**Background**

We supply machine builders with handling components that they fit into their own products. Several of them pick small, fragile parts such as glass, ceramic and thin-walled mouldings, and their present grippers crush them. They need a small pneumatic parallel gripper whose force can be set very low. It is sold in two forms: complete with its housing, and as a bare mechanism for builders who enclose it themselves. Together they make about 500 grippers a year.

**Goals**

- Two jaws that move together about a fixed centre and open to 18 mm (+1/-0).
- Grip force on each jaw set by air pressure alone, from 0.25 N at 0.2 bar to 8.6 N at 7 bar, equal in closing and opening.
- Hold a 175 g part at friction 0.4, with a safety factor of four.
- 3 cycles a second; life of five million cycles.
- Carry fingers up to 75 mm long, and 20 N square to each finger face.

**Constraints**

- Complete gripper within 90 x 30 x 55 mm, fittings included, and 230 g; bare mechanism within 155 g.
- Finger faces: six M3 threads in each, 4 mm deep, in two rows 12 mm apart at 7 mm pitch, the first row 3 mm from the gripping face.
- Side mounting: two M3 screws right through, 45 mm apart, 36.5 mm below the finger faces.
- Bottom mounting: two M3 threads on one diagonal of a 45 x 14 mm rectangle.
- Push-in air connections, for 4 mm tube on the complete gripper and 3.2 mm on the bare one.
- Clean, dry, oil-free air, filtered to 1 micrometre and switched by the builder's own valve. Leakage up to 2 L/min at 3.4 bar is acceptable.
- Ambient -20 to +80 °C.

The designer's answer:

**A quarter of a newton rules out seals**

The low end of the force range decides more than the high end. For 8.6 N on each of two jaws at 7 bar I need 17.2 N of thrust, so 17.2 / 0.7 = 24.6 mm² of piston, a 5.6 mm bore. At 0.2 bar that piston gives only 0.49 N for both jaws. The breakaway friction of a rubber seal can use up all of it.

So the pistons seal by clearance alone: ground stainless 430, with a nickel-PTFE film for the vented strokes, in precision-bore glass. Over the film they are 0.015 mm smaller on diameter than the bore. For a piston 11.4 mm long, laminar flow πDc³(p₁²-p₂²)/(24μLp₂) gives about 0.2 L/min at 3.4 bar when centred, and 2.5 times that against one wall. The price is matching: tubes are sorted in 0.002 mm classes and each piston is ground for one class.

**Two cylinders, one above the other**

One double-acting cylinder would also need a seal round its rod: a rubber one brings the friction back, and a close gap leaves the rod no room to swivel. Two equal single-acting cylinders push in opposite directions and give the same force both ways.

In line they don't fit. The mounting holes fix the posts at 45 mm pitch, with 38.6 mm between their inner faces. A tube that holds its 11.4 mm piston over the whole 9 mm stroke is 20.4 mm long, so two take 40.8 mm before there is any rod. I stack them at 9.5 mm pitch, the closing one below. Each stands on its own post, with its fitting in line outside, so the air passage is one straight hole. The side mounting screws pass midway between the two port heights.

Each glass is bonded into a 430 cup, because 430 outgrows glass by only about half as much as 303 does. Pressure on the tube's end gives 13.7 N over 64 mm² of bond, 0.2 MPa. A 1 mm rod with a ball at each end carries the thrust to the jaw, so misalignment hardly loads the glass sideways.

**One rail for both jaws**

Two rails side by side need 24 mm for carriages, 3 mm for two arms and 5 mm for walls. That is 32 mm against the 30 allowed. One size 5 ball rail, 60 mm long, carries both carriages in line.

The drive jaw has the worst load. With 75 mm fingers the grip acts 90 mm above the balls and the closing thrust 26 mm below them: 8.6 x 90 + 17.2 x 26 - 8.6 x 7 (rope) = 1.16 N m. I expect the carriage to take about 2.3 N m in pitch, to be confirmed by test. Over half the 12.6 mm carriage, that moment pulls each of the block's two M2 screws with 92 N.

The rail's hole pitch is 15 mm, so the 45 mm post pitch is exactly three pitches. The inner screws clamp rail and bridge plate to the frame's pad. The outer ones run into the pulley axles. Lands on the plate and shoulders under the blocks square the guide, with 0.1 mm of play pushed to one side during tightening.

**A rope makes the second jaw follow**

A rack and pinion would add backlash and sliding friction. A preloaded rope loop round two ball-bearing pulleys has no play. One run is clamped to the drive arm, the other to the follower bracket, so the jaws move oppositely.

The rope passes on 8.6 N. At 10 N preload the loop's two halves, one round each pulley, carry about 14.3 and 5.7 N, so neither goes slack. The rope is 0.45 mm 7x19 stainless on a 16.7 mm pitch diameter. Its 0.03 mm wires see 193,000 x 0.03 / 16.7 = 347 MPa in bending. An 8 mm tail stays on, so the preload can be reset after running in.

**The drive arm reverses its load every cycle**

The arm hangs from the drive block, through a notch in the bridge plate, down to a tab in front of each cylinder. It is 1.52 mm stainless 304. Without the rope's relief, the 5 mm neck sees 17.2 x 26.9 / 6.3 = 73 MPa in bending and about 40 MPa in torsion, roughly 100 MPa combined. The neck has a 2 mm radius and the opening tab's roots 0.8 mm, because this stress reverses.

**Stops**

Closed, block meets block; the sheet edges beside the blocks stand 0.3 mm back. Open, the head of an M2 x 25 screw set in the follower meets the floor of a counterbore in the drive block. Turning it sets the opening between 18 and 19 mm, and a set screw behind it locks it.

**Pieces made for 500 a year**

This volume doesn't carry moulds or dies.

- Housing, frame and bridge plate are milled from 6061 and anodised. The housing's lower cavity is 20.1 mm wide round 20 mm posts, so the side screws clamp solid metal.
- Finger blocks are milled from stainless 303, for durable finger threads.
- Arm, bracket and clamps are laser-cut from 304. Their holes are drilled afterwards, the arm's after bending.
- Axles, spacers, pulleys, caps, pistons, rods and rod ends are turned. The pistons, and one face of each spacer, are then ground.

Guide, bearings, glass, rope, fittings, screws and the parts of the air reserve are bought. The bare form uses the same mechanism, without housing and label and with shorter fittings.

**Air lines**

The gripper has no wiring; only the pressure switch of its air reserve is wired, to the machine's control. One tube enters at each end, and neither moves with the jaws. Valve, regulator and flow restrictors are the builder's. Leaked air leaves between the jaws.

**Assembly and service**

1. Pistons, rods and cylinders go on the arm while a screwdriver still reaches the rod ends.
2. Plate, rail, axles and pulleys are joined and set on the frame; carriages, blocks and stop follow.
3. The arm comes in between the posts with its cylinders slid up their pistons. A key through each port screws a cap home.
4. The bracket, the rope and its clamps follow. The mechanism is run in, the rope is reset, the jaws are centred, and plugs cover the carriage screws.
5. The mechanism drops into the housing. Its bottom screws go in, and only then the fittings, because they pass through the end walls into the posts. The label comes last.

For service the supply is shut off and the air reserve vented, and then the fittings come out first.

**Check against the brief**

The model below still has the 5.6 mm bore; it can't be released until that is put right.

- Opening 18 mm +1/-0, centred jaws: met, set by the stop screw and the follower clamp.
- 0.25 to 8.6 N per jaw: missed, because the piston area gives just this before friction. Guide and rope friction come off it, most noticeably at 0.2 bar. The loss is to be tested, and the bore enlarged to make it good at 7 bar, at the cost of more thrust on guide and arm. The buyer must say whether 0.25 N may then take more than 0.2 bar, and how much more.
- 175 g: 2 x 0.4 x 8.6 / (4 x 9.81) = 0.175 kg, with no margin for friction losses, so missed with the present bore. To be tested with the larger one.
- 3 cycles a second: without fingers, about 86 g moves 9 mm in 1/6 s, which needs 0.11 N. To be tested with fingers on, most of all at 0.2 bar.
- Five million cycles: to be tested. Rope, dry film and arm neck are the pieces to watch.
- 75 mm fingers: 1.16 N m against an estimated 2.3. If a fixed part stops the drive jaw alone, it is 17.2 x (90 + 26) = 2.0 N m. A 6 mm bore would make that 2.0 x (6 / 5.6)² = 2.3 N m, the whole estimate, so the carriage is to be tested before the larger bore is chosen.
- 20 N on a finger face: at the outer screw row, jaws open, it pulls the nearer pad screw with 20 x 36.5 / 20 = 37 N. To be tested on the guide, together with the grip's moment.
- Size: met, 78.2 x 26.2 x 49.2 mm over fittings, label and finger faces, within 90 x 30 x 55 mm.
- Mass: met by estimate, 138 g bare of the 155 g allowed, and 205 g of 230 g with 67 g of housing and screws.
- Finger, side and bottom mountings, tube sizes: met. Each finger face has six M3 threads 4 mm deep, in rows 12 mm apart at 7 mm pitch, the first 3 mm from the gripping face. The side screws pass through 3.4 mm holes 45 mm apart, 36.5 mm below the finger faces. Two M3 threads in the posts' feet lie on a diagonal of 45 x 14 mm. The fittings take 4 mm tube, and 3.2 mm on the bare form.
- Leakage: met by calculation, about 0.7 L/min at the widest play of 0.018 mm with the piston against the wall, against 2 L/min at 3.4 bar.
- -20 to +80 °C: the piston play shrinks by about 0.002 mm at 80 °C. To be tested.

The grip is lost when the air fails, and a falling glass part can cut someone. So each gripper comes with a check valve and a 0.4 L stainless reservoir with a vent cock, to go ahead of the builder's regulator, so that the force can still be turned down, and a pressure switch ahead of both that makes the machine set the part down. They stand on the machine, outside the gripper's size and mass, and aren't modelled.

At 7 bar a piston with the widest play, against the wall, leaks about 2.5 L/min. With 5 L/min for the regulator's own bleed, 5 s of setting down takes 7.5 x 5 / 60 = 0.63 L of free air, and the reservoir falls by 0.63 / 0.4 = 1.6 bar. The switch trips 0.5 bar below the supply, so of 7 bar about 4.9 are left, 70% of the thrust. The instructions give the 5 L/min and the 5 s as limits, and ask for a larger reservoir beyond them. The reserve is to be tested by cutting the supply.

Two weak spots stay open. Nothing cushions the ends of travel, so the builder must fit flow restrictors. The buyer must say whether all its builders will; if not, the stops need cushions. The rope must be retensioned after running in. If the life test shows that it slackens again, it needs a spring tensioner.

design.py (build123d, millimetres) builds the pieces and their assembly, and ends with product, the parts list, where each made piece names the folder of its shop programs. Its other words: bodies: what moves as one, the first standing still; joins: how the copies of a body hold; flexible: thin and springy; order: each copy with the way it comes from, and how far; show: about six seconds of the product at work; set: formed after fitting; yearly: how many are made in a year; spec: the ratings, loads, sizes and flows of such a product. Part 1 of 2:

FILE: design.py
"""Two single-acting glass cylinders push on one arm that hangs from the drive jaw: the lower closes, the upper opens.
A cable loop round two pulleys makes the follower jaw mirror it. Both jaws run on one miniature ball rail.
In a gripper's own frame x is the jaws' travel, the closing port is at -x, and heights (_Z) count from the housing's underside."""
import math

from build123d import *


# Threads: major diameter, pitch, tap drill, clearance hole
M1, M1_PITCH = 1.0, 0.25
M1_6, M1_6_PITCH, M1_6_DRILL = 1.6, 0.35, 1.25
M2, M2_PITCH, M2_DRILL, M2_CLEAR = 2.0, 0.4, 1.6, 2.4
M3, M3_PITCH, M3_DRILL, M3_CLEAR = 3.0, 0.5, 2.5, 3.4
M2_SINK, M3_SINK = 4.4, 6.9  # countersinks for ISO 14581 M2 and ISO 10642 M3
M3_HEAD, M2_HEAD_H = 6.72, 2.0
DRILL_POINT = 140
EDGE, LEAD_IN = 0.2, 0.3
REAM_STOCK, REAM_ROOM = 0.2, 0.6  # a reamed hole's pilot is so much smaller, and so much deeper
PRESS = 0.02  # interference of pressed pieces
RETAIN, BOND = 0.03, 0.08  # play of bonded seats that centre a piece, and of those that let it find its place

# Ratings
OPEN_GAP = 18.0
STROKE = OPEN_GAP / 2  # of each jaw
BORE = 5.6
MAX_BAR = 7
THRUST = round(MAX_BAR / 10 * math.pi * BORE**2 / 4, 1)  # 17.2 N, which is 8.6 N on each jaw
CYCLES_A_SECOND = 3

# Mounting faces and ports
FACE_Z = 49.2
POST_PITCH, FOOT_PITCH = 45.0, 14.0
POST_X = POST_PITCH / 2
SIDE_HOLE_Z = FACE_Z - 36.5
CYLINDER_PITCH = 9.5
CLOSE_Z, OPEN_Z = SIDE_HOLE_Z - CYLINDER_PITCH / 2, SIDE_HOLE_Z + CYLINDER_PITCH / 2
PORTS = ((-1, CLOSE_Z), (1, OPEN_Z))  # end, height
HOUSING_SCREWS = [(-POST_X, FOOT_PITCH / 2), (POST_X, -FOOT_PITCH / 2)]
BOTTOM_MOUNTS = [(x, -y) for x, y in HOUSING_SCREWS]

# Housing and label
HOUSING_L, HOUSING_W, HOUSING_H, HOUSING_R = 68.9, 26.0, 45.6, 5.0
CAVITY_L, CAVITY_W, CAVITY_R = 63.5, 21.0, 6.5
FLOOR, RIM_CHAMFER, PORT_HOLE = 2.5, 1.3, 9.0
LABEL_L, LABEL_H, LABEL_R, LABEL_T, LABEL_Z = 35.0, 28.6, 3.5, 0.15, 24.4

# Frame: two posts and the beam between them
POST_T, POST_W, POST_TOP_Z = 6.4, 20.0, 24.8
POST_IN, POST_OUT = POST_X - POST_T / 2, POST_X + POST_T / 2
BEAM_W, BEAM_Z, BEAM_R = 9.6, 22.4, 3.5
PAD_L, PLATE_Z = 25.0, 28.6
FOOT_THREAD, FOOT_DRILL = 6.5, 7.3
AXLE_SEAT, AXLE_SEAT_DEPTH = 4.0, 2.7

# The cavity's lower part fits the posts, so that the side mounting screws clamp through solid metal
SEAT_W, SEAT_Z, SEAT_RAMP = POST_W + 0.1, 15.6, 30  # the ramp, in degrees from the wall, takes the whole step
SEAT_STEP = (CAVITY_W - SEAT_W) / 2
SEAT_L, SEAT_R = CAVITY_L - 2 * SEAT_STEP, CAVITY_R - SEAT_STEP

# Bridge plate
PLATE_L, PLATE_W, PLATE_T, PLATE_R, PLATE_CHAMFER = 62.0, 20.0, 3.2, 6.5, 0.3
NOTCH_FROM, NOTCH_TO, NOTCH_Y, NOTCH_R, NOTCH_MOUTH_R = -1.5, 16.0, 5.6, 1.3, 0.6
LAND_X, LAND_L, LAND_W, LAND_H = 19.0, 10.0, 1.5, 0.6  # four lands locate the rail
# Lands and shoulders are pushed against the guide's datum side, the front, while their screws are tightened; the play lies behind.
REGISTER_PLAY = 0.1  # of the rail between its lands, and of a carriage between its block's shoulders

# Miniature ball guide, IKO LWL5 sizes
RAIL_Z = PLATE_Z + PLATE_T
RAIL_L, RAIL_W, RAIL_H, RAIL_PITCH = 60.0, 5.0, 3.7, 15.0
RAIL_CBORE, RAIL_CBORE_DEPTH = 3.6, 0.8
RACE_H, RACE_R, GUIDE_PLAY = 2.4, 0.6, 0.02
GUIDE_H, CARRIAGE_LIFT, CARRIAGE_W, CARRIAGE_L = 6.0, 1.0, 12.0, 12.6
RETURN_L, SEAL_T, SEAL_DROP = 2.4, 0.7, 0.2
WINDOW_L, WINDOW_W, WINDOW_HEIGHTS = 1.2, 0.4, (2.0, 4.4)  # in the return caps' sides
SEAL_SCREW_PITCH, SEAL_SCREW_H, SEAL_SCREW_HEAD, SEAL_SCREW_SUNK = 8.4, 4.4, 1.9, 0.3
CARRIAGE_HOLES, CARRIAGE_THREAD, CARRIAGE_HOLE_DEPTH, SEAL_SCREW_L, SEAL_SCREW_THREAD = 8.0, 1.5, 2.0, 4, 1.8

# Finger blocks; x counts outward from the gripping face
BLOCK_Z = RAIL_Z + GUIDE_H
BLOCK_L, BLOCK_W, BLOCK_H, BLOCK_R = 21.4, 19.9, FACE_Z - BLOCK_Z, 6.0
FINGER_EDGE, FINGER_ROWS, FINGER_PITCH, FINGER_THREAD, FINGER_DRILL = 3.0, 12.0, 7.0, 4.0, 4.8
FINGER_HOLES = [(FINGER_EDGE + row * FINGER_ROWS, k * FINGER_PITCH) for row in (0, 1) for k in (-1, 0, 1)]
CARRIAGE_X = 9.7
CARRIAGE_SCREWS = [(CARRIAGE_X, side * CARRIAGE_HOLES / 2) for side in (-1, 1)]
CARRIAGE_SCREW_SEAT, CARRIAGE_SCREW_HOLE = 6.7, 2.2
PLUG_D, PLUG_SUNK = 4.4, 0.4
PLUG_L = BLOCK_H - PLUG_SUNK - CARRIAGE_SCREW_SEAT - M2_HEAD_H  # it stands on the screw's head
REBATE_Y, REBATE_H = 6.6, 5.3
SHOULDER_H, SHOULDER_Y = 0.9, 7.5  # one shoulder reaches out to SHOULDER_Y, the other to the rebate
CHANNEL_W = CARRIAGE_W + REGISTER_PLAY
STOP_H, STOP_BORE, STOP_HOLE, KEY_HOLE = 3.2, 4.5, 2.6, 2.2
STOP_WALL, STOP_WEB, STOP_SCREW_L, LOCK_SCREW_L = 4.0, 6.4, 25, 3

# Pulleys and cable loop
CABLE_D, CABLE_Z, TAIL_L = 0.45, 27.0, 8.0
PULLEY_D, PULLEY_T, GROOVE_R, GROOVE_ANGLE = 17.5, 2.0, 0.24, 80  # the groove's root fits the rope
HUB_D, HUB_T, HUB_BORE = 10.0, 0.7, 7.2
BEARING_BORE, BEARING_D, BEARING_T, INNER_RING_D, OUTER_RING_BORE = 4.0, 8.0, 2.0, 5.2, 6.9
BEARING_Z, BEARING_SEAT = CABLE_Z - BEARING_T / 2, BEARING_D + RETAIN  # bonded: a press would close the thin ring's play
AXLE_Z = POST_TOP_Z + 0.2  # the flange hangs clear of the post, by more than flange, bearing and spacer scatter
AXLE_FLANGE_T, AXLE_SPIGOT_L, AXLE_H = BEARING_Z - AXLE_Z, 2.7, RAIL_Z - AXLE_Z - 0.3
AXLE_PLAY, AXLE_THREAD, AXLE_DRILL = 0.03, 3.6, 4.4
SPACER_T, SPACER_BORE = PLATE_Z - BEARING_Z - BEARING_T, 4.1

# Follower bracket, drive arm and clamps; their origin is the (outer) clamp screw, x outward, y up, z away from the rail
BRACKET_T, STRIP_W, BRACKET_L, BRACKET_R, CORNER_R = 1.52, 5.0, 18.5, 3.0, 0.5
BRACKET_INSET = 0.3  # the cut edge stands back from the gripping face, so that block closes on block
CLAMP_SCREW_X, CLAMP_SCREW_Z = BRACKET_INSET + STRIP_W / 2, 25.7
BRACKET_SCREW_X = (3.1, 15.8)
BRACKET_TOP = BLOCK_Z + STRIP_W - CLAMP_SCREW_Z
BRACKET_HOLES = [(x - CLAMP_SCREW_X, BRACKET_TOP - STRIP_W / 2) for x in BRACKET_SCREW_X]
BRACKET_THREAD, BRACKET_DRILL = 3.2, 3.8
DOWEL_D, DOWEL_PITCH, DOWEL_SLIP = 2.0, 6.3, 2.1
DOWEL_SEAT, DOWEL_MOUTH = DOWEL_D - PRESS, DOWEL_D + 2 * EDGE
CLAMP_PITCH = 6.4
ROPE_SCREWS = [(0, 0), (-CLAMP_PITCH, 0)]  # the drive arm has a clamp for each end of the rope
ARM_DOWELS = [(x, -DOWEL_PITCH) for x, _ in ROPE_SCREWS]
ARM_LEFT = -CLAMP_PITCH - STRIP_W / 2
CLAMP_T, CLAMP_L = 1.9, DOWEL_PITCH + STRIP_W
HEEL_L, HEEL_H, VEE_DEPTH, VEE_FLARE, TAIL_WAY = 0.8, 0.15, 0.33, 0.5, 0.6  # a clamp's underside
CABLE_OFFSET = CABLE_Z - CLAMP_SCREW_Z
PITCH_R = REBATE_Y + BRACKET_T + CABLE_D / 2
ARM_T, ARM_HEEL_R, TAB_W, TAB_PAST = BRACKET_T, 7.0, 4.8, 2.3
ARM_BEND_R = ARM_T
ARM_NECK_R, TAB_ROOT_R = 2.0, 0.8  # the thrust reverses in the neck and at the opening tab's roots with every stroke
CLOSE_TAB_Y, OPEN_TAB_Y = CLOSE_Z - CLAMP_SCREW_Z, OPEN_Z - CLAMP_SCREW_Z

# Actuators
GLASS_D, GLASS_L = 7.5, 24.5
BORE_CLASS = 0.002  # the tubes are air-gauged and sorted in such steps, and each piston is ground for one class
CAP_D, CAP_L, CAP_KEY = 8.6, 3.3, 1.5
CAP_FLOOR, CAP_STUD_L, CAP_RELIEF_D, CAP_RELIEF_L = 0.6, 3.1, 2.4, 0.9
PISTON_L, PISTON_GROOVE_W, PISTON_GROOVE_DEPTH = 11.4, 0.5, 0.3
PISTON_PLAY = 0.015  # within 0.003, over the film; 0.002 less at 80 C; it leaks under 1 l/min at 3.4 bar
PISTON_FILM = 0.005  # dark, self-lubricating electroless nickel-PTFE
PISTON_D = BORE - PISTON_PLAY - 2 * PISTON_FILM
PISTON_X = -4.2  # the rod ends of both pistons, jaws open
ROD_D, ROD_REACH = 1.0, 11.9  # reach: from the piston to its tab
BALL_D, BALL_FLAT, BALL_DEPTH, SOCKET_D, SOCKET_POINT = 2.2, 1.0, 3.25, 2.3, 118
SOCKET_TIP = BALL_DEPTH + BALL_D / 2 / math.sin(math.radians(SOCKET_POINT / 2))
RETAINER_D, RETAINER_BORE, RETAINER_L = 3.4, 1.7, 2.5
ROD_L, SMALL_BALL_D = 11.7, 1.6  # between the balls' centres
CUP_D, CUP_BORE, CUP_BACK, RELIEF_D, RELIEF_L = 2.3, 1.65, 1.45, 1.1, 0.9
LIP_FROM, LIP_TO, LIP_CLOSE = 0.2, 0.65, 0.4  # the cup's rolled lip
CUP_TIP = SMALL_BALL_D / 2 / math.sin(math.radians(SOCKET_POINT / 2))
ROD_END_L = BALL_DEPTH + ROD_REACH + ARM_T - ROD_L  # from the small ball's centre
NUT_T = 1.0
SLOT_W, SLOT_DEPTH = 0.4, 0.5  # for a screwdriver, in the tip of the rod end
TAB_MIDDLE = -PISTON_X - STROKE - CLAMP_SCREW_X
CLOSE_TAB_X, OPEN_TAB_X = TAB_MIDDLE - ROD_REACH, TAB_MIDDLE + ROD_REACH  # the tabs' inner faces

# Push-in fittings, M3: for 4 mm tube on the housed gripper (-AP), for 3.2 mm tube on the bare one (-BP)
TUBE_D, OVER_FITTINGS = (4.0, 3.2), (78.2, 75.7)
FITTING_L = [over / 2 - POST_OUT for over in OVER_FITTINGS]
FITTING_D, FITTING_STUD_L, FITTING_NOSE, FITTING_KEY, TUBE_STOP, COLLAR_TRAVEL = 8.5, 3.0, 1.0, 1.5, 1.8, 0.6
COLLAR_D, COLLAR_T, COLLAR_NECK, COLLAR_L, BARB_D, BARB_L = 7.8, 1.5, 5.8, 5.5, 6.6, 1.0
SEAL_CORD, SEAL_GROOVE_D, SEAL_GROOVE_DEPTH = 1.0, 5.6, 0.8

# Where the mechanism without a housing stands
BARE_X, BARE_Y = 44.3, -54.3

ON_BASE = (Align.CENTER, Align.CENTER, Align.MIN)
HANGING = (Align.CENTER, Align.CENTER, Align.MAX)


def point_length(d, angle=DRILL_POINT):
    """The length of a drill's cone."""
    return d / 2 / math.tan(math.radians(angle / 2))


def turned(*profile):
    """A solid of revolution about z from (diameter, z) corners."""
    with BuildPart(mode=Mode.PRIVATE) as solid:
        with BuildSketch(Plane.XZ):
            with BuildLine():
                Polyline([(d / 2, z) for d, z in profile], close=True)
            make_face()
        revolve(axis=Axis.Z)
    return solid.part


def blind_hole(d, depth, pilot, pilot_depth, mouth=EDGE):
    """The room of a tapped or reamed hole below z = 0: chamfered mouth, full size, pilot drill and its point."""
    return turned((0, 0), (d + 2 * mouth, 0), (d, -mouth), (d, -depth), (pilot, -depth), (pilot, -pilot_depth),
                  (0, -pilot_depth - point_length(pilot)))


def end_plane(end, x, z):
    """A plane at height z that looks out of the gripper's -x or +x end."""
    return Plane((end * x, 0, z), x_dir=(0, end, 0), z_dir=(end, 0, 0))


def side_mouths(width, z):
    """Both mouths of both side mounting holes, on a body of that width."""
    return [Location((end * POST_X, side * width / 2, z), (-side * 90, 0, 0)) for end in (-1, 1) for side in (-1, 1)]


# ---------------------------------------------------------------- body

def make_housing():
    with BuildPart() as housing:
        with BuildSketch():
            RectangleRounded(HOUSING_L, HOUSING_W, HOUSING_R)
        extrude(amount=HOUSING_H)
        chamfer(housing.edges().group_by(Axis.Z)[-1], RIM_CHAMFER)
        chamfer(housing.edges().group_by(Axis.Z)[0], EDGE)
        with BuildSketch(Plane.XY.offset(FLOOR)):
            RectangleRounded(SEAT_L, SEAT_W, SEAT_R)
        with BuildSketch(Plane.XY.offset(SEAT_Z)):
            RectangleRounded(CAVITY_L, CAVITY_W, CAVITY_R)
        extrude(amount=HOUSING_H, mode=Mode.SUBTRACT)
        with BuildSketch(Plane.XY.offset(SEAT_Z)):
            RectangleRounded(CAVITY_L, CAVITY_W, CAVITY_R)
        extrude(amount=-2 * SEAT_STEP, taper=SEAT_RAMP, mode=Mode.SUBTRACT)
        chamfer(housing.faces().sort_by(Axis.Z)[-1].inner_wires()[0].edges(), LEAD_IN)
        with Locations(*side_mouths(HOUSING_W, SIDE_HOLE_Z)):
            CounterSinkHole(M3_CLEAR / 2, M3_CLEAR / 2 + EDGE, HOUSING_W / 2, 90)  # side mounting, for M3 x 30
        with Locations(*[end_plane(end, HOUSING_L / 2, z) for end, z in PORTS]):
            CounterSinkHole(PORT_HOLE / 2, PORT_HOLE / 2 + EDGE, HOUSING_L - CAVITY_L, 90)
        with Locations(*BOTTOM_MOUNTS):
            Hole(M3_CLEAR / 2, FLOOR)
        with Locations(*[Location((x, y, 0), (180, 0, 0)) for x, y in HOUSING_SCREWS]):
            CounterSinkHole(M3_CLEAR / 2, M3_SINK / 2, FLOOR, 90)
    return housing.part


def make_label():
    with BuildPart() as label:
        with BuildSketch():
            RectangleRounded(LABEL_L, LABEL_H, LABEL_R)
        extrude(amount=LABEL_T)
    return label.part


def make_frame():
    """Origin: between the posts' feet."""
    foot_hole = blind_hole(M3, FOOT_THREAD, M3_DRILL, FOOT_DRILL)
    axle_seat = blind_hole(AXLE_SEAT, AXLE_SEAT_DEPTH, AXLE_SEAT - REAM_STOCK, AXLE_SEAT_DEPTH + REAM_ROOM, LEAD_IN)
    with BuildPart() as frame:
        with BuildSketch():
            with GridLocations(POST_PITCH, 0, 2, 1):
                Rectangle(POST_T, POST_W)
        extrude(amount=BEAM_Z - FLOOR)
        chamfer(frame.edges().group_by(Axis.Z)[0], LEAD_IN)
        with BuildSketch(Plane.XY.offset(BEAM_Z - FLOOR)) as beam:
            with GridLocations(POST_PITCH, 0, 2, 1):
                Rectangle(POST_T, POST_W)
            Rectangle(POST_PITCH, BEAM_W)
            fillet(beam.vertices().sort_by_distance((0, 0, 0))[:4], BEAM_R)
        extrude(amount=POST_TOP_Z - BEAM_Z)
        with Locations((0, 0, POST_TOP_Z - FLOOR)):
            Box(PAD_L, BEAM_W, PLATE_Z - POST_TOP_Z, align=ON_BASE)
            with GridLocations(POST_PITCH, 0, 2, 1):
                add(axle_seat, mode=Mode.SUBTRACT)
            with GridLocations(RAIL_PITCH, 0, 2, 1):
                Hole(M2 / 2)  # for the inner rail screws
        with Locations(*[Location((x, y, 0), (180, 0, 0)) for x, y in HOUSING_SCREWS + BOTTOM_MOUNTS]):
            add(foot_hole, mode=Mode.SUBTRACT)
        with Locations(*side_mouths(POST_W, SIDE_HOLE_Z - FLOOR)):
            CounterSinkHole(M3_CLEAR / 2, M3_CLEAR / 2 + EDGE, POST_W, 90)
        with Locations(*[end_plane(end, POST_OUT, z - FLOOR) for end, z in PORTS]):
            CounterSinkHole(M3 / 2, (M3 + EDGE) / 2, POST_T, 90)  # M3 x 0.5 through: the fitting outside, the cylinder cap inside
    return frame.part


def make_bridge_plate():
    with BuildPart() as plate:
        with BuildSketch() as plan:
            RectangleRounded(PLATE_L, PLATE_W, PLATE_R)
            with PolarLocations(0, 2):
                with Locations(((NOTCH_FROM + NOTCH_TO) / 2, -NOTCH_Y - PLATE_W / 2)):
                    RectangleRounded(NOTCH_TO - NOTCH_FROM, PLATE_W, NOTCH_R, mode=Mode.SUBTRACT)
            rows = plan.vertices().filter_by_position(Axis.X, -POST_X, POST_X).group_by(Axis.Y)
            fillet(rows[0] + rows[-1], NOTCH_MOUTH_R)
        extrude(amount=PLATE_T)
        chamfer(plate.edges().group_by(Axis.Z)[-1], PLATE_CHAMFER)
        with Locations((0, 0, PLATE_T)):
            with GridLocations(2 * LAND_X, RAIL_W + REGISTER_PLAY + LAND_W, 2, 2):
                Box(LAND_L, LAND_W, LAND_H, align=ON_BASE)
        with GridLocations(RAIL_PITCH, 0, 2, 1):
            Hole(M2_CLEAR / 2)
        with Locations(Rot(180, 0, 0)):
            with GridLocations(POST_PITCH, 0, 2, 1):
                CounterSinkHole(BEARING_BORE / 2, BEARING_BORE / 2 + EDGE, PLATE_T, 90)  # the axles locate the plate
    return plate.part


# ---------------------------------------------------------------- synchroniser

def make_axle():
    """Origin: under the flange. The outer rail screw draws it up against bearing, spacer and plate.

    The spigot slides in the post and is bonded where it comes to stand, so that the frame's pad alone sets the rail's height.
    """
    spigot, pilot, shoulder = AXLE_SEAT - BOND, BEARING_BORE - AXLE_PLAY, AXLE_FLANGE_T + BEARING_T
    body = turned((0, -AXLE_SPIGOT_L), (spigot - LEAD_IN, -AXLE_SPIGOT_L), (spigot, LEAD_IN - AXLE_SPIGOT_L), (spigot, 0),
                  (INNER_RING_D, 0), (INNER_RING_D, AXLE_FLANGE_T), (BEARING_BORE, AXLE_FLANGE_T), (BEARING_BORE, shoulder),
                  (pilot, shoulder + EDGE), (pilot, AXLE_H - LEAD_IN), (pilot - 2 * LEAD_IN, AXLE_H), (0, AXLE_H))
    thread = blind_hole(M2, AXLE_THREAD, M2_DRILL, AXLE_DRILL)
    with BuildPart() as axle:
        add(body)
        with Locations((0, 0, AXLE_H)):
            add(thread, mode=Mode.SUBTRACT)
    return axle.part


def make_spacer():
    with BuildPart() as spacer:
        Cylinder(INNER_RING_D / 2, SPACER_T, align=ON_BASE)
        Hole(SPACER_BORE / 2)
    return spacer.part


def make_pulley():
    """Origin: the shoulder of the seat for an MR84 bearing."""
    flank = math.radians(GROOVE_ANGLE / 2)
    apex = PITCH_R - CABLE_D / 2 + GROOVE_R - GROOVE_R / math.sin(flank)
    mouth = apex + PULLEY_T / 2 / math.tan(flank)
    with BuildPart() as pulley:
        Cylinder(PULLEY_D / 2, PULLEY_T, align=ON_BASE)
        Cylinder(HUB_D / 2, HUB_T, align=HANGING)
        with BuildSketch(Plane.XZ) as groove:
            Polygon((apex, PULLEY_T / 2), (mouth, 0), (mouth, PULLEY_T), align=None)
            fillet(groove.vertices().sort_by(Axis.X)[0], GROOVE_R)
        revolve(axis=Axis.Z, mode=Mode.SUBTRACT)
        Hole(HUB_BORE / 2)
        with Locations((0, 0, PULLEY_T)):
            CounterSinkHole(BEARING_SEAT / 2, BEARING_SEAT / 2 + EDGE, BEARING_T, 90)
    return pulley.part


def strap_clamp(rope_y, heel_y):
    """It stands on its heel and on the rope, in a vee with flared mouths; 0.1 N m on the screw holds 45 N or more."""
    with BuildPart(mode=Mode.PRIVATE) as clamp:
        with BuildSketch():
            with Locations((0, DOWEL_PITCH / 2)):
                RectangleRounded(STRIP_W, CLAMP_L, CORNER_R)
        extrude(amount=CLAMP_T)
        with BuildSketch(Plane.YZ):
            with Locations((DOWEL_PITCH / 2, 0)):
                Rectangle(CLAMP_L, 2 * HEEL_H)
            with Locations((heel_y, 0)):
                Rectangle(HEEL_L, 2 * HEEL_H, mode=Mode.SUBTRACT)
            with Locations((rope_y, HEEL_H)):
                RegularPolygon(VEE_DEPTH, 4)
        extrude(amount=STRIP_W, both=True, mode=Mode.SUBTRACT)
        with Locations((0, rope_y, HEEL_H)):
            with GridLocations(STRIP_W, 0, 2, 1):
                Cone(VEE_FLARE, 0, VEE_FLARE, rotation=(0, 0, 90), align=ON_BASE, mode=Mode.SUBTRACT)
        with Locations((0, 0, CLAMP_T)):
            CounterSinkHole(M2_CLEAR / 2, M2_SINK / 2, CLAMP_T, 90)
        with Locations((0, DOWEL_PITCH, CLAMP_T)):
            CounterSinkHole(DOWEL_SLIP / 2, DOWEL_MOUTH / 2, CLAMP_T, 90)
    return clamp.part


def make_cable_clamp():
    """For an end of the rope. The other end's tail runs free through the rebate, so that it can be pulled in line."""
    blank = strap_clamp(-CABLE_OFFSET, DOWEL_PITCH + (STRIP_W - HEEL_L) / 2)
    with BuildPart() as clamp:
        add(blank)
        with Locations((0, -STRIP_W / 2, 0)):
            Box(STRIP_W, 2 * TAIL_WAY, 2 * TAIL_WAY, mode=Mode.SUBTRACT)
    return clamp.part


def make_follower_clamp():
    return strap_clamp(CABLE_OFFSET, (HEEL_L - STRIP_W) / 2)


# ---------------------------------------------------------------- jaws

def finger_block():
    """What both blocks share. Origin: the middle of the gripping face's lower edge."""
    finger_hole = blind_hole(M3, FINGER_THREAD, M3_DRILL, FINGER_DRILL, EDGE / 2)
    bracket_hole = blind_hole(M2, BRACKET_THREAD, M2_DRILL, BRACKET_DRILL, EDGE / 2)
    with BuildPart(mode=Mode.PRIVATE) as block:
        with BuildSketch() as plan:
            Rectangle(BLOCK_L, BLOCK_W, align=(Align.MIN, Align.CENTER))
            fillet(plan.vertices().group_by(Axis.X)[-1], BLOCK_R)
        extrude(amount=BLOCK_H)
        chamfer(block.edges().group_by(Axis.Z)[-1], EDGE)
        with Locations((CARRIAGE_X, 0, 0)):  # one shoulder squares the block on the LWL5 carriage, and both limit its twist
            Box(CARRIAGE_L, 2 * SHOULDER_Y, SHOULDER_H, align=HANGING)
            Box(CARRIAGE_L, CHANNEL_W, SHOULDER_H, align=HANGING, mode=Mode.SUBTRACT)
        chamfer(block.edges().group_by(Axis.Z)[0].filter_by(Axis.X).sort_by(Axis.Y)[1:3], EDGE)
        with Locations((0, -REBATE_Y, REBATE_H)):
            Box(BLOCK_L, BLOCK_W, BLOCK_H, align=(Align.MIN, Align.MAX, Align.MAX), mode=Mode.SUBTRACT)
        with Locations((0, 0, BLOCK_H)):
            with Locations(*FINGER_HOLES):
                add(finger_hole, mode=Mode.SUBTRACT)  # M3 x 0.5, for the user's fingers
            with Locations(*CARRIAGE_SCREWS):  # the LWL5 carriage's two M2
                Hole(CARRIAGE_SCREW_HOLE / 2)
                CounterSinkHole(PLUG_D / 2, (PLUG_D + EDGE) / 2, BLOCK_H - CARRIAGE_SCREW_SEAT, 90)
        with Locations(Plane.XZ.offset(REBATE_Y)):
            with Locations(*[(x, STRIP_W / 2) for x in BRACKET_SCREW_X]):
                add(bracket_hole, mode=Mode.SUBTRACT)
    return block.part


def make_drive_block():
    """The stop screw's head runs in the counterbore, and meets its floor at the full opening."""
    blank = finger_block()
    with BuildPart() as block:
        add(blank)
        with Locations(end_plane(1, BLOCK_L, STOP_H)):
            CounterBoreHole(STOP_HOLE / 2, STOP_BORE / 2, BLOCK_L - STOP_WALL)
            CounterSinkHole(STOP_BORE / 2, STOP_BORE / 2 + EDGE, 1, 90)
    return block.part


def make_follower_block():
    """The stop screw and its lock screw meet in the tapped web; the key reaches the lock screw from the outer end."""
    blank = finger_block()
    with BuildPart() as block:
        add(blank)
        with Locations(end_plane(1, BLOCK_L, STOP_H)):
            CounterBoreHole(M2 / 2, KEY_HOLE / 2, BLOCK_L - STOP_WEB)
    return block.part


def bracket_outline(leg, *rounds):
    """The strip that lies in a block's rebate, on a leg with the given corners (from the left edge round to the right).

    rounds: (corner, radius) for the leg's corners that don't take CORNER_R.
    """
    left, right, under = -STRIP_W / 2, STRIP_W / 2, BRACKET_TOP - STRIP_W
    corners = [(right, under), (left + BRACKET_L, under), (left + BRACKET_L, BRACKET_TOP), (left, BRACKET_TOP), *leg]
    radii = {**dict.fromkeys(corners, CORNER_R), (right, under): BRACKET_R, **dict(rounds)}
    with BuildSketch(mode=Mode.PRIVATE) as outline:
        Polygon(*corners, align=None)
        for corner, radius in radii.items():
            if radius:
                fillet(outline.vertices().sort_by_distance(corner)[0], radius)
    return outline.sketch


def bracket(outline, screws, dowels):
    """A sheet of that outline, countersunk for its block, and tapped and reamed for its clamps."""
    with BuildPart(mode=Mode.PRIVATE) as plate:
        extrude(outline, amount=BRACKET_T, dir=(0, 0, 1))
        with Locations(*screws):
            Hole(M2 / 2)
        with Locations((0, 0, BRACKET_T)):
            with Locations(*BRACKET_HOLES):
                CounterSinkHole(M2_CLEAR / 2, M2_SINK / 2, BRACKET_T, 90)
            with Locations(*dowels):
                CounterSinkHole(DOWEL_SEAT / 2, DOWEL_MOUTH / 2, BRACKET_T, 90)
    return plate.part


def make_follower_bracket():
    half = STRIP_W / 2
    return bracket(bracket_outline([(-half, -half), (half, -half)]), [(0, 0)], [(0, DOWEL_PITCH)])


def arm_outline(left, right, tip_r=0, root_r=0):
    """The drive arm in the flat, with its closing leg out to x = left and its opening leg out to x = right."""
    half, tab = STRIP_W / 2, TAB_W / 2
    closing = [(left, CLOSE_TAB_Y + tab), (left, CLOSE_TAB_Y - tab)]
    opening = [(right, OPEN_TAB_Y - tab), (right, OPEN_TAB_Y + tab)]
    neck, heel = (-half, half), (half, CLOSE_TAB_Y - tab)
    leg = [neck, (ARM_LEFT, half), (ARM_LEFT, CLOSE_TAB_Y + tab), *closing, heel,
           (half, OPEN_TAB_Y - tab), *opening, (half, OPEN_TAB_Y + tab)]
    roots = [(half, y) for _, y in opening]
    return bracket_outline(leg, (neck, ARM_NECK_R), (heel, ARM_HEEL_R), *[(tip, tip_r) for tip in closing + opening],
                           *[(root, root_r) for root in roots])


def make_drive_arm():
    """One sheet from the drive block down to the cylinders; a tab is bent in front of each one's mouth."""
    web = bracket(arm_outline(CLOSE_TAB_X + ARM_BEND_R, OPEN_TAB_X - ARM_BEND_R), ROPE_SCREWS, ARM_DOWELS)
    plan = arm_outline(CLOSE_TAB_X - ARM_T, OPEN_TAB_X + ARM_T, root_r=TAB_ROOT_R)  # the opening tab's root radii run on into its bend
    tip = -REBATE_Y - TAB_PAST
    with BuildPart() as arm:
        add(web)
        for out, x, y in ((-1, CLOSE_TAB_X, CLOSE_TAB_Y), (1, OPEN_TAB_X, OPEN_TAB_Y)):
            root, back = x - out * ARM_BEND_R, x + out * ARM_T
            lap = root - out * TAB_ROOT_R
            with BuildSketch(Plane.XZ.offset(-y)):
                with BuildLine():
                    outer = RadiusArc((root, ARM_T), (back, -ARM_BEND_R), out * (ARM_BEND_R + ARM_T))
                    inner = RadiusArc((root, 0), (x, -ARM_BEND_R), out * ARM_BEND_R)
                    Polyline(outer @ 1, (back, tip), (x, tip), inner @ 1)
                    Polyline(inner @ 0, (lap, 0), (lap, ARM_T), outer @ 0)
                make_face()
            extrude(amount=TAB_W / 2 + TAB_ROOT_R, both=True)
            with Locations(Location((x, y, -REBATE_Y), (0, -out * 90, 0))):
                CounterSinkHole(M1_6 / 2, (M1_6 + EDGE) / 2, ARM_T, 90)
        extrude(plan, amount=-tip, both=True, mode=Mode.INTERSECT)
        fillet(arm.edges().filter_by(Axis.X).group_by(Axis.Z)[0], CORNER_R)
    return arm.part


def make_plug():
    """It drops in over a carriage screw after the final test. A film of silicone holds it, and lets it be pulled out again."""
    with BuildPart() as plug:
        Cylinder((PLUG_D - BOND) / 2, PLUG_L, align=ON_BASE)
        chamfer(plug.edges().sort_by(Axis.Z)[0], LEAD_IN)
    return plug.part


# ---------------------------------------------------------------- actuators; z points from the post to the tab

def make_cylinder_cap():
    """Origin: on the post's inner face. A cup on an M3 stud; a key through the port screws it in to 0.15 N m, with anaerobic sealant.

    The glass is epoxied in on a mandrel and cured at 80 C, so that in service the low-expansion cup only ever squeezes it.
    """
    seat = GLASS_D + BOND
    body = turned(*shank(M3, CAP_STUD_L), (M3, -CAP_RELIEF_L), (CAP_RELIEF_D, -CAP_RELIEF_L), (CAP_RELIEF_D, 0), (CAP_D, 0), (CAP_D, CAP_L),
                  (seat + 2 * EDGE, CAP_L), (seat, CAP_L - LEAD_IN), (seat, CAP_FLOOR), (0, CAP_FLOOR))
    with BuildPart() as cap:
        add(body)
        with BuildSketch():
            RegularPolygon(CAP_KEY / 2, 6, major_radius=False)  # the key's socket is the air passage
        extrude(amount=CAP_STUD_L, both=True, mode=Mode.SUBTRACT)
    return cap.part


def make_piston():
    """Origin: the rod end. 

    While its cylinder is vented it slides on its dry film."""
    socket = turned((0, 0), (RETAINER_D + 2 * EDGE, 0), (RETAINER_D, -EDGE), (RETAINER_D, -RETAINER_L), (SOCKET_D, -RETAINER_L),
                    (SOCKET_D, point_length(SOCKET_D, SOCKET_POINT) - SOCKET_TIP), (0, -SOCKET_TIP))
    with BuildPart() as piston:
        with BuildSketch(Plane.XZ) as section:
            Rectangle(PISTON_D / 2, PISTON_L, align=(Align.MIN, Align.MAX))
            chamfer(section.vertices().group_by(Axis.X)[-1], EDGE)
            with Locations((PISTON_D / 2, -PISTON_L / 2)):
                Rectangle(2 * PISTON_GROOVE_DEPTH, PISTON_GROOVE_W, mode=Mode.SUBTRACT)
            chamfer(section.vertices().group_by(Axis.X)[-1].sort_by(Axis.Y)[1:3], EDGE / 2)
        revolve(axis=Axis.Z)
        add(socket, mode=Mode.SUBTRACT)
    return piston.part


def make_ball_retainer():
    """It passes over the rod's small ball, and is bonded in behind the large one: a press would swell the ground piston."""
    with BuildPart() as retainer:
        Cylinder((RETAINER_D - RETAIN) / 2, RETAINER_L, align=HANGING)
        chamfer(retainer.edges().sort_by(Axis.Z)[0], EDGE)
        Hole(RETAINER_BORE / 2)
    return retainer.part


def make_piston_rod():
    """Origin: the centre of the large ball. A ball at each end keeps side load off the glass."""
    with BuildPart() as rod:
        Sphere(BALL_D / 2)
        split(bisect_by=Plane.XY.offset(-BALL_FLAT))
        Cylinder(ROD_D / 2, ROD_L, align=ON_BASE)
        with Locations((0, 0, ROD_L)):
            Sphere(SMALL_BALL_D / 2)
    return rod.part


def make_rod_end(lip_to=LIP_TO, close=LIP_CLOSE):
    """Origin: the centre of the small ball. A cup on an M1.6 stud; as turned, its lip is straight (close = 0).

    A screwdriver, through the tab from its back, runs it in by the slot and holds it while the nut is locked.
    """
    stud = CUP_BACK + RELIEF_L
    body = turned((0, CUP_TIP), (CUP_BORE, CUP_TIP - point_length(CUP_BORE, SOCKET_POINT)), (CUP_BORE, -LIP_FROM), (CUP_BORE - close, -lip_to),
                  (CUP_D - close, -lip_to), (CUP_D, -LIP_FROM), (CUP_D, CUP_BACK), (RELIEF_D, CUP_BACK), (RELIEF_D, stud), (M1_6, stud),
                  (M1_6, ROD_END_L - EDGE), (M1_6 - 2 * EDGE, ROD_END_L), (0, ROD_END_L))
    with BuildPart() as end:
        add(body)
        with Locations((0, 0, ROD_END_L)):
            Box(CUP_D, SLOT_W, SLOT_DEPTH, align=HANGING, mode=Mode.SUBTRACT)
    return end.part


# ---------------------------------------------------------------- bought parts

def make_glass_cylinder():
    with BuildPart() as glass:
        Cylinder(GLASS_D / 2, GLASS_L, align=ON_BASE)
        Hole(BORE / 2)
    return glass.part


def make_rail():
    with BuildPart() as rail:
        with BuildSketch(Plane.YZ) as section:
            Rectangle(RAIL_W, RAIL_H, align=(Align.CENTER, Align.MIN))
            chamfer(section.vertices(), EDGE)
            with Locations((-RAIL_W / 2, RACE_H), (RAIL_W / 2, RACE_H)):
                Circle(RACE_R, mode=Mode.SUBTRACT)
        extrude(amount=RAIL_L / 2, both=True)
        with Locations((0, 0, RAIL_H)):
            with GridLocations(RAIL_PITCH, 0, 4, 1):
                CounterBoreHole(M2_CLEAR / 2, RAIL_CBORE / 2, RAIL_CBORE_DEPTH)
    return rail.part


def saddle(drop, play):
    with BuildSketch(Plane.YZ, mode=Mode.PRIVATE) as section:
        with Locations((0, CARRIAGE_LIFT)):
            Rectangle(CARRIAGE_W - drop, GUIDE_H - CARRIAGE_LIFT - drop, align=(Align.CENTER, Align.MIN))
        chamfer(section.vertices(), EDGE)
        Rectangle(RAIL_W + 2 * EDGE, RAIL_H + EDGE, align=(Align.CENTER, Align.MIN), mode=Mode.SUBTRACT)
        with Locations((-RAIL_W / 2, RACE_H), (RAIL_W / 2, RACE_H)):
            Circle(RACE_R - play)
    return section.sketch


def make_carriage():
    section = saddle(0, GUIDE_PLAY)
    with BuildPart() as carriage:
        extrude(section, amount=CARRIAGE_L / 2, both=True)
        with Locations((0, 0, GUIDE_H)):
            with GridLocations(0, CARRIAGE_HOLES, 1, 2):
                Hole(M2 / 2, CARRIAGE_HOLE_DEPTH)
        with Locations(*[end_plane(end, CARRIAGE_L / 2, SEAL_SCREW_H) for end in (-1, 1)]):
            with GridLocations(SEAL_SCREW_PITCH, 0, 2, 1):
                Hole(M1 / 2, SEAL_SCREW_THREAD)
    return carriage.part


def make_return_cap():
    section = saddle(SEAL_DROP, EDGE)
    with BuildPart() as cap:
        extrude(section, amount=RETURN_L)
        with Locations(end_plane(1, RETURN_L, SEAL_SCREW_H)):
            with GridLocations(SEAL_SCREW_PITCH, 0, 2, 1):
                Hole(M1 / 2)
        with Locations(*[(RETURN_L / 2, side * (CARRIAGE_W - SEAL_DROP) / 2, z) for side in (-1, 1) for z in WINDOW_HEIGHTS]):
            Box(WINDOW_L, 2 * WINDOW_W, WINDOW_W, mode=Mode.SUBTRACT)
    return cap.part


def make_end_seal():
    section = saddle(SEAL_DROP, EDGE)
    with BuildPart() as seal:
        extrude(section, amount=SEAL_T)
        with Locations(end_plane(1, SEAL_T, SEAL_SCREW_H)):
            with GridLocations(SEAL_SCREW_PITCH, 0, 2, 1):
                CounterBoreHole(M1 / 2, SEAL_SCREW_HEAD / 2, SEAL_SCREW_SUNK)
    return seal.part


def make_bearing_inner():
    with BuildPart() as ring:
        Cylinder(INNER_RING_D / 2, BEARING_T, align=ON_BASE)
        Hole(BEARING_BORE / 2)
    return ring.part


def make_bearing_outer():
    with BuildPart() as ring:
        Cylinder(BEARING_D / 2, BEARING_T, align=ON_BASE)
        with Locations((0, 0, 0), (0, 0, BEARING_T)):
            Hole(OUTER_RING_BORE / 2, LEAD_IN)
        Hole(INNER_RING_D / 2 + GUIDE_PLAY)
    return ring.part


def make_cable_loop():
    """One length of pre-stretched rope, from the drive arm's inner clamp round both pulleys to its outer clamp.

    The tail is pulled to 10 N with the outer clamp eased, and again after the run-in; it is left on, to reset the tension by.
    """
    with BuildPart() as loop:
        with BuildSketch(mode=Mode.PRIVATE) as course:
            SlotCenterToCenter(POST_PITCH, 2 * PITCH_R)
        with BuildSketch(Plane.YZ):
            with Locations((PITCH_R, 0)):
                Circle(CABLE_D / 2)
        sweep(path=course.wire())
    return loop.part


def make_fitting(tube, length):
    """Origin: the shoulder. A round body, tightened by the hexagon inside."""
    mouth, seat = length - COLLAR_T - COLLAR_TRAVEL, length - COLLAR_L
    seam = mouth - FITTING_NOSE  # between the body and the collar's guide ring
    body = turned(*shank(M3, FITTING_STUD_L), (M3, SEAL_GROOVE_DEPTH), (SEAL_GROOVE_D, SEAL_GROOVE_DEPTH), (SEAL_GROOVE_D, 0),
                  (FITTING_D, 0), (FITTING_D, seam - EDGE), (FITTING_D - 2 * EDGE, seam), (FITTING_D, seam + EDGE),
                  (COLLAR_D, mouth), (COLLAR_NECK, mouth), (COLLAR_NECK, seat + BARB_L),
                  (BARB_D, seat + BARB_L), (BARB_D, seat), (tube, seat), (tube, TUBE_STOP), (0, TUBE_STOP))
    with BuildPart() as fitting:
        add(body)
        with BuildSketch():
            RegularPolygon(FITTING_KEY / 2, 6, major_radius=False)
        extrude(amount=FITTING_STUD_L, both=True, mode=Mode.SUBTRACT)
    return fitting.part


def make_release_collar(tube):
    """Origin: its outer face."""
    with BuildPart() as collar:
        Cylinder(COLLAR_D / 2, COLLAR_T, align=HANGING)
        fillet(collar.edges().filter_by(GeomType.CIRCLE), LEAD_IN)
        Cylinder(COLLAR_NECK / 2, COLLAR_L, align=HANGING)
        with Locations((0, 0, -COLLAR_L)):
            Cylinder(BARB_D / 2, BARB_L, align=ON_BASE)
        CounterSinkHole(tube / 2, tube / 2 + EDGE, COLLAR_L, 90)
    return collar.part


def make_fitting_seal():
    with BuildPart() as ring:
        Torus((M3 + SEAL_CORD) / 2, SEAL_CORD / 2)
    return ring.part


def shank(d, length):
    """The (diameter, z) corners of a screw's tip."""
    return (0, -length), (0.8 * d, -length), (d, 0.1 * d - length)


def socket_screw(blank, top, key, depth):
    """A screw with a hexagon socket sunk in at z = top."""
    with BuildPart() as screw:
        add(blank)
        with BuildSketch(Plane.XY.offset(top)):
            RegularPolygon(key / 2, 6, major_radius=False)
        extrude(amount=-depth, mode=Mode.SUBTRACT)
    return screw.part


def make_cap_screw(length):
    """ISO 4762 M2."""
    return socket_screw(turned(*shank(M2, length), (M2, 0), (3.8, 0), (3.8, 1.8), (3.5, 2), (0, 2)), 2, 1.5, 1.1)


def make_housing_screw():
    """ISO 10642 M3 x 8."""
    return socket_screw(turned(*shank(M3, 8), (M3, (M3 - M3_HEAD) / 2), (M3_HEAD, 0), (0, 0)), 0, 2, 1.3)


def make_lock_screw():
    """ISO 4026 M2."""
    return socket_screw(turned(*shank(M2, LOCK_SCREW_L), (M2, 0), (0, 0)), 0, 0.9, 1.2)


def make_torx_screw(length):
    """ISO 14581 M2, countersunk, with a T6 recess."""
    blank = turned(*shank(M2, length), (M2, (M2 - M2_SINK) / 2), (3.8, (3.8 - M2_SINK) / 2), (3.8, 0), (0, 0))
    with BuildPart() as screw:
        add(blank)
        with BuildSketch():
            Circle(1.75 / 2)
            with PolarLocations(0.93, 6):
                Circle(0.3, mode=Mode.SUBTRACT)
        extrude(amount=-0.7, mode=Mode.SUBTRACT)
    return screw.part


def cross_screw(blank, d, top, depth):
    """A screw with a cross recess sunk in at z = top."""
    with BuildPart() as screw:
        add(blank)
        with BuildSketch(Plane.XY.offset(top)):
            Rectangle(0.9 * d, 0.25 * d)
            Rectangle(0.25 * d, 0.9 * d)
        extrude(amount=-depth, mode=Mode.SUBTRACT)
    return screw.part


def make_low_head_screw(d, length, head, height):
    """JCIS 10-70 pan head screw for precision equipment."""
    blank = turned(*shank(d, length), (d, 0), (head, 0), (head, height - 0.1), (head - 0.2, height), (0, height))
    return cross_screw(blank, d, height, 0.8 * height)


def make_dowel(length):
    with BuildPart() as dowel:
        Cylinder(DOWEL_D / 2, length, align=ON_BASE)
        chamfer(dowel.edges().filter_by(GeomType.CIRCLE), EDGE)
    return dowel.part


def make_rod_nut():
    """ISO 4035 M1.6."""
    with BuildPart() as nut:
        with BuildSketch():
            RegularPolygon(3.2 / 2, 6, major_radius=False)
        extrude(amount=NUT_T)
        Hole(M1_6 / 2)
    return nut.part

# ---------------------------------------------------------------- places
# Every list runs through the housed gripper first; within a gripper the drive jaw, the -x pulley and the closing cylinder come first.

HOUSED, BARE = Location((0, 0, 0), (0, 0, 180)), Location((BARE_X, BARE_Y, -FLOOR))
GRIPPERS = [HOUSED, BARE]
DRIVE_JAWS = [gripper * Location((-STROKE, 0, 0), (0, 0, 180)) for gripper in GRIPPERS]
FOLLOWER_JAWS = [gripper * Location((STROKE, 0, 0)) for gripper in GRIPPERS]
JAWS = [jaw for pair in zip(DRIVE_JAWS, FOLLOWER_JAWS) for jaw in pair]
CARRIAGES = [jaw * Pos(CARRIAGE_X, 0, RAIL_Z) for jaw in JAWS]
CARRIAGE_ENDS = [carriage * Rot(0, 0, turn) * Pos(CARRIAGE_L / 2, 0, 0) for carriage in CARRIAGES for turn in (0, 180)]
SEAL_SCREW_X = RETURN_L + SEAL_T - SEAL_SCREW_SUNK
SEAL_SCREWS = [Location((SEAL_SCREW_X, side * SEAL_SCREW_PITCH / 2, SEAL_SCREW_H), (0, 90, 0)) for side in (-1, 1)]
BRACKET = Location((CLAMP_SCREW_X, -REBATE_Y, CLAMP_SCREW_Z), (90, 0, 0))  # on its jaw
DRIVE_CLAMPS = [jaw * BRACKET * Location((x, y, BRACKET_T), (0, 0, 180)) for jaw in DRIVE_JAWS for x, y in ROPE_SCREWS]
FOLLOWER_CLAMPS = [jaw * BRACKET * Pos(0, 0, BRACKET_T) for jaw in FOLLOWER_JAWS]
POSTS = [gripper * Pos(end * POST_X, 0, 0) for gripper in GRIPPERS for end in (-1, 1)]
PADS = [gripper * Pos(end * RAIL_PITCH / 2, 0, 0) for gripper in GRIPPERS for end in (-1, 1)]
RAIL_SCREW_Z = RAIL_Z + RAIL_H - RAIL_CBORE_DEPTH
FITTINGS = [gripper * Location((end * POST_OUT, 0, z), (0, end * 90, 0)) for gripper in GRIPPERS for end, z in PORTS]
CYLINDERS = [gripper * Location((end * POST_IN, 0, z), (0, -end * 90, 0)) for gripper in GRIPPERS for end, z in PORTS]
PISTONS = [gripper * Location((PISTON_X, 0, z), (0, -end * 90, 0)) for gripper in GRIPPERS for end, z in PORTS]
STOP_AXIS = Location((0, 0, BLOCK_Z + STOP_H), (0, 90, 0))  # on a jaw, z outward
LOCK_SCREW_X = STOP_SCREW_L - STOP_WALL - OPEN_GAP + LOCK_SCREW_L

if __name__ == "__main__":
    frame, bridge_plate, rail = make_frame(), make_bridge_plate(), make_rail()
    axle, spacer, pulley, cable_loop = make_axle(), make_spacer(), make_pulley(), make_cable_loop()
    bearing_inner, bearing_outer = make_bearing_inner(), make_bearing_outer()
    carriage, return_cap, end_seal = make_carriage(), make_return_cap(), make_end_seal()
    drive_block, follower_block, plug = make_drive_block(), make_follower_block(), make_plug()
    drive_arm, follower_bracket = make_drive_arm(), make_follower_bracket()
    cable_clamp, follower_clamp = make_cable_clamp(), make_follower_clamp()
    cylinder_cap, glass_cylinder, piston = make_cylinder_cap(), make_glass_cylinder(), make_piston()
    ball_retainer, piston_rod, rod_end, rod_nut = make_ball_retainer(), make_piston_rod(), make_rod_end(), make_rod_nut()
    fitting, short_fitting = map(make_fitting, TUBE_D, FITTING_L)
    collar, short_collar = map(make_release_collar, TUBE_D)
    fitting_seal, housing_screw, lock_screw = make_fitting_seal(), make_housing_screw(), make_lock_screw()
    carriage_screw, stop_screw = make_cap_screw(8), make_cap_screw(STOP_SCREW_L)
    torx_screw, dowel = make_torx_screw(4), make_dowel(3)
    axle_screw, rail_screw = make_low_head_screw(M2, 6, 3.5, 0.6), make_low_head_screw(M2, 10, 3.5, 0.6)
    seal_screw = make_low_head_screw(M1, SEAL_SCREW_L, SEAL_SCREW_HEAD, 0.4)

    assembly = Compound(children=[
        HOUSED * make_housing(),  # Housing-1
        Location((0, -HOUSING_W / 2, LABEL_Z), (90, 0, 0)) * make_label(),  # Label-1
        *[HOUSED * Location((x, y, (M3_SINK - M3_HEAD) / 2), (180, 0, 0)) * housing_screw for x, y in HOUSING_SCREWS],  # Housing screw
        *[at * Pos(0, 0, FLOOR) * frame for at in GRIPPERS],  # Frame
        *[at * Pos(0, 0, PLATE_Z) * bridge_plate for at in GRIPPERS],  # Bridge plate
        *[at * Pos(0, 0, RAIL_Z) * rail for at in GRIPPERS],  # Rail
        *[at * Pos(0, 0, RAIL_SCREW_Z) * rail_screw for at in PADS],  # Rail screw
        *[at * Pos(0, 0, RAIL_SCREW_Z) * axle_screw for at in POSTS],  # Axle screw
        *[at * Pos(0, 0, AXLE_Z) * axle for at in POSTS],  # Axle
        *[at * Pos(0, 0, BEARING_Z) * bearing_inner for at in POSTS],  # Bearing inner ring
        *[at * Pos(0, 0, BEARING_Z) * bearing_outer for at in POSTS],  # Bearing outer ring
        *[at * Pos(0, 0, BEARING_Z) * pulley for at in POSTS],  # Pulley
        *[at * Pos(0, 0, PLATE_Z - SPACER_T) * spacer for at in POSTS],  # Spacer
        *[at * Pos(0, 0, CABLE_Z) * cable_loop for at in GRIPPERS],  # Cable loop
        *[at * carriage for at in CARRIAGES],  # Carriage
        *[at * return_cap for at in CARRIAGE_ENDS],  # Return cap
        *[at * Pos(RETURN_L, 0, 0) * end_seal for at in CARRIAGE_ENDS],  # End seal
        *[at * hole * seal_screw for at in CARRIAGE_ENDS for hole in SEAL_SCREWS],  # Seal screw
        *[at * Pos(0, 0, BLOCK_Z) * drive_block for at in DRIVE_JAWS],  # Drive block
        *[at * Pos(0, 0, BLOCK_Z) * follower_block for at in FOLLOWER_JAWS],  # Follower block
        *[at * Pos(x, y, BLOCK_Z + CARRIAGE_SCREW_SEAT) * carriage_screw for at in JAWS for x, y in CARRIAGE_SCREWS],  # Carriage screw
        *[at * Pos(x, y, FACE_Z - PLUG_SUNK - PLUG_L) * plug for at in JAWS for x, y in CARRIAGE_SCREWS],  # Plug
        *[at * STOP_AXIS * Pos(0, 0, STOP_WALL) * stop_screw for at in DRIVE_JAWS],  # Stop screw
        *[at * STOP_AXIS * Pos(0, 0, LOCK_SCREW_X) * lock_screw for at in FOLLOWER_JAWS],  # Lock screw
        *[at * BRACKET * follower_bracket for at in FOLLOWER_JAWS],  # Follower bracket
        *[at * BRACKET * Pos(x, y, BRACKET_T) * torx_screw for at in JAWS for x, y in BRACKET_HOLES],  # Bracket screw
        *[at * BRACKET * drive_arm for at in DRIVE_JAWS],  # Drive arm
        *[at * cable_clamp for at in DRIVE_CLAMPS],  # Cable clamp
        *[at * follower_clamp for at in FOLLOWER_CLAMPS],  # Follower clamp
        *[at * Pos(0, 0, CLAMP_T) * torx_screw for at in DRIVE_CLAMPS + FOLLOWER_CLAMPS],  # Clamp screw
        *[at * BRACKET * Pos(x, y, 0) * dowel for at in DRIVE_JAWS for x, y in ARM_DOWELS],  # Drive dowel
        *[at * BRACKET * Pos(0, DOWEL_PITCH, 0) * dowel for at in FOLLOWER_JAWS],  # Follower dowel
        *[at * cylinder_cap for at in CYLINDERS],  # Cylinder cap
        *[at * Pos(0, 0, CAP_FLOOR) * glass_cylinder for at in CYLINDERS],  # Glass cylinder
        *[at * piston for at in PISTONS],  # Piston
        *[at * ball_retainer for at in PISTONS],  # Ball retainer
        *[at * Pos(0, 0, -BALL_DEPTH) * piston_rod for at in PISTONS],  # Piston rod
        *[at * Pos(0, 0, ROD_L - BALL_DEPTH) * rod_end for at in PISTONS],  # Rod end
        *[at * Pos(0, 0, ROD_REACH - NUT_T) * rod_nut for at in PISTONS],  # Rod nut
        *[at * fitting for at in FITTINGS[:2]],  # Fitting AP
        *[at * Pos(0, 0, FITTING_L[0]) * collar for at in FITTINGS[:2]],  # Release collar AP
        *[at * short_fitting for at in FITTINGS[2:]],  # Fitting BP
        *[at * Pos(0, 0, FITTING_L[1]) * short_collar for at in FITTINGS[2:]],  # Release collar BP
        *[at * Pos(0, 0, SEAL_GROOVE_DEPTH / 2) * fitting_seal for at in FITTINGS],  # Fitting seal
    ])


# ---------------------------------------------------------------- product

def made(folder, material, finish, *threads):
    return {"folder": folder, "material": material, "finish": finish, **({"threads": list(threads)} if threads else {})}


def thread(male, d, pitch, start, end):
    return {"male": male, "d": d, "pitch": pitch, "from": start, "to": end}


def m2_screw(kind, length, head=0):
    return {"bought": f"{kind} M2x{length}, stainless A2", "material": STAINLESS_SHEET, "finish": "stainless steel",
            "threads": [thread(True, M2, M2_PITCH, [0, 0, -head], [0, 0, -length])]}
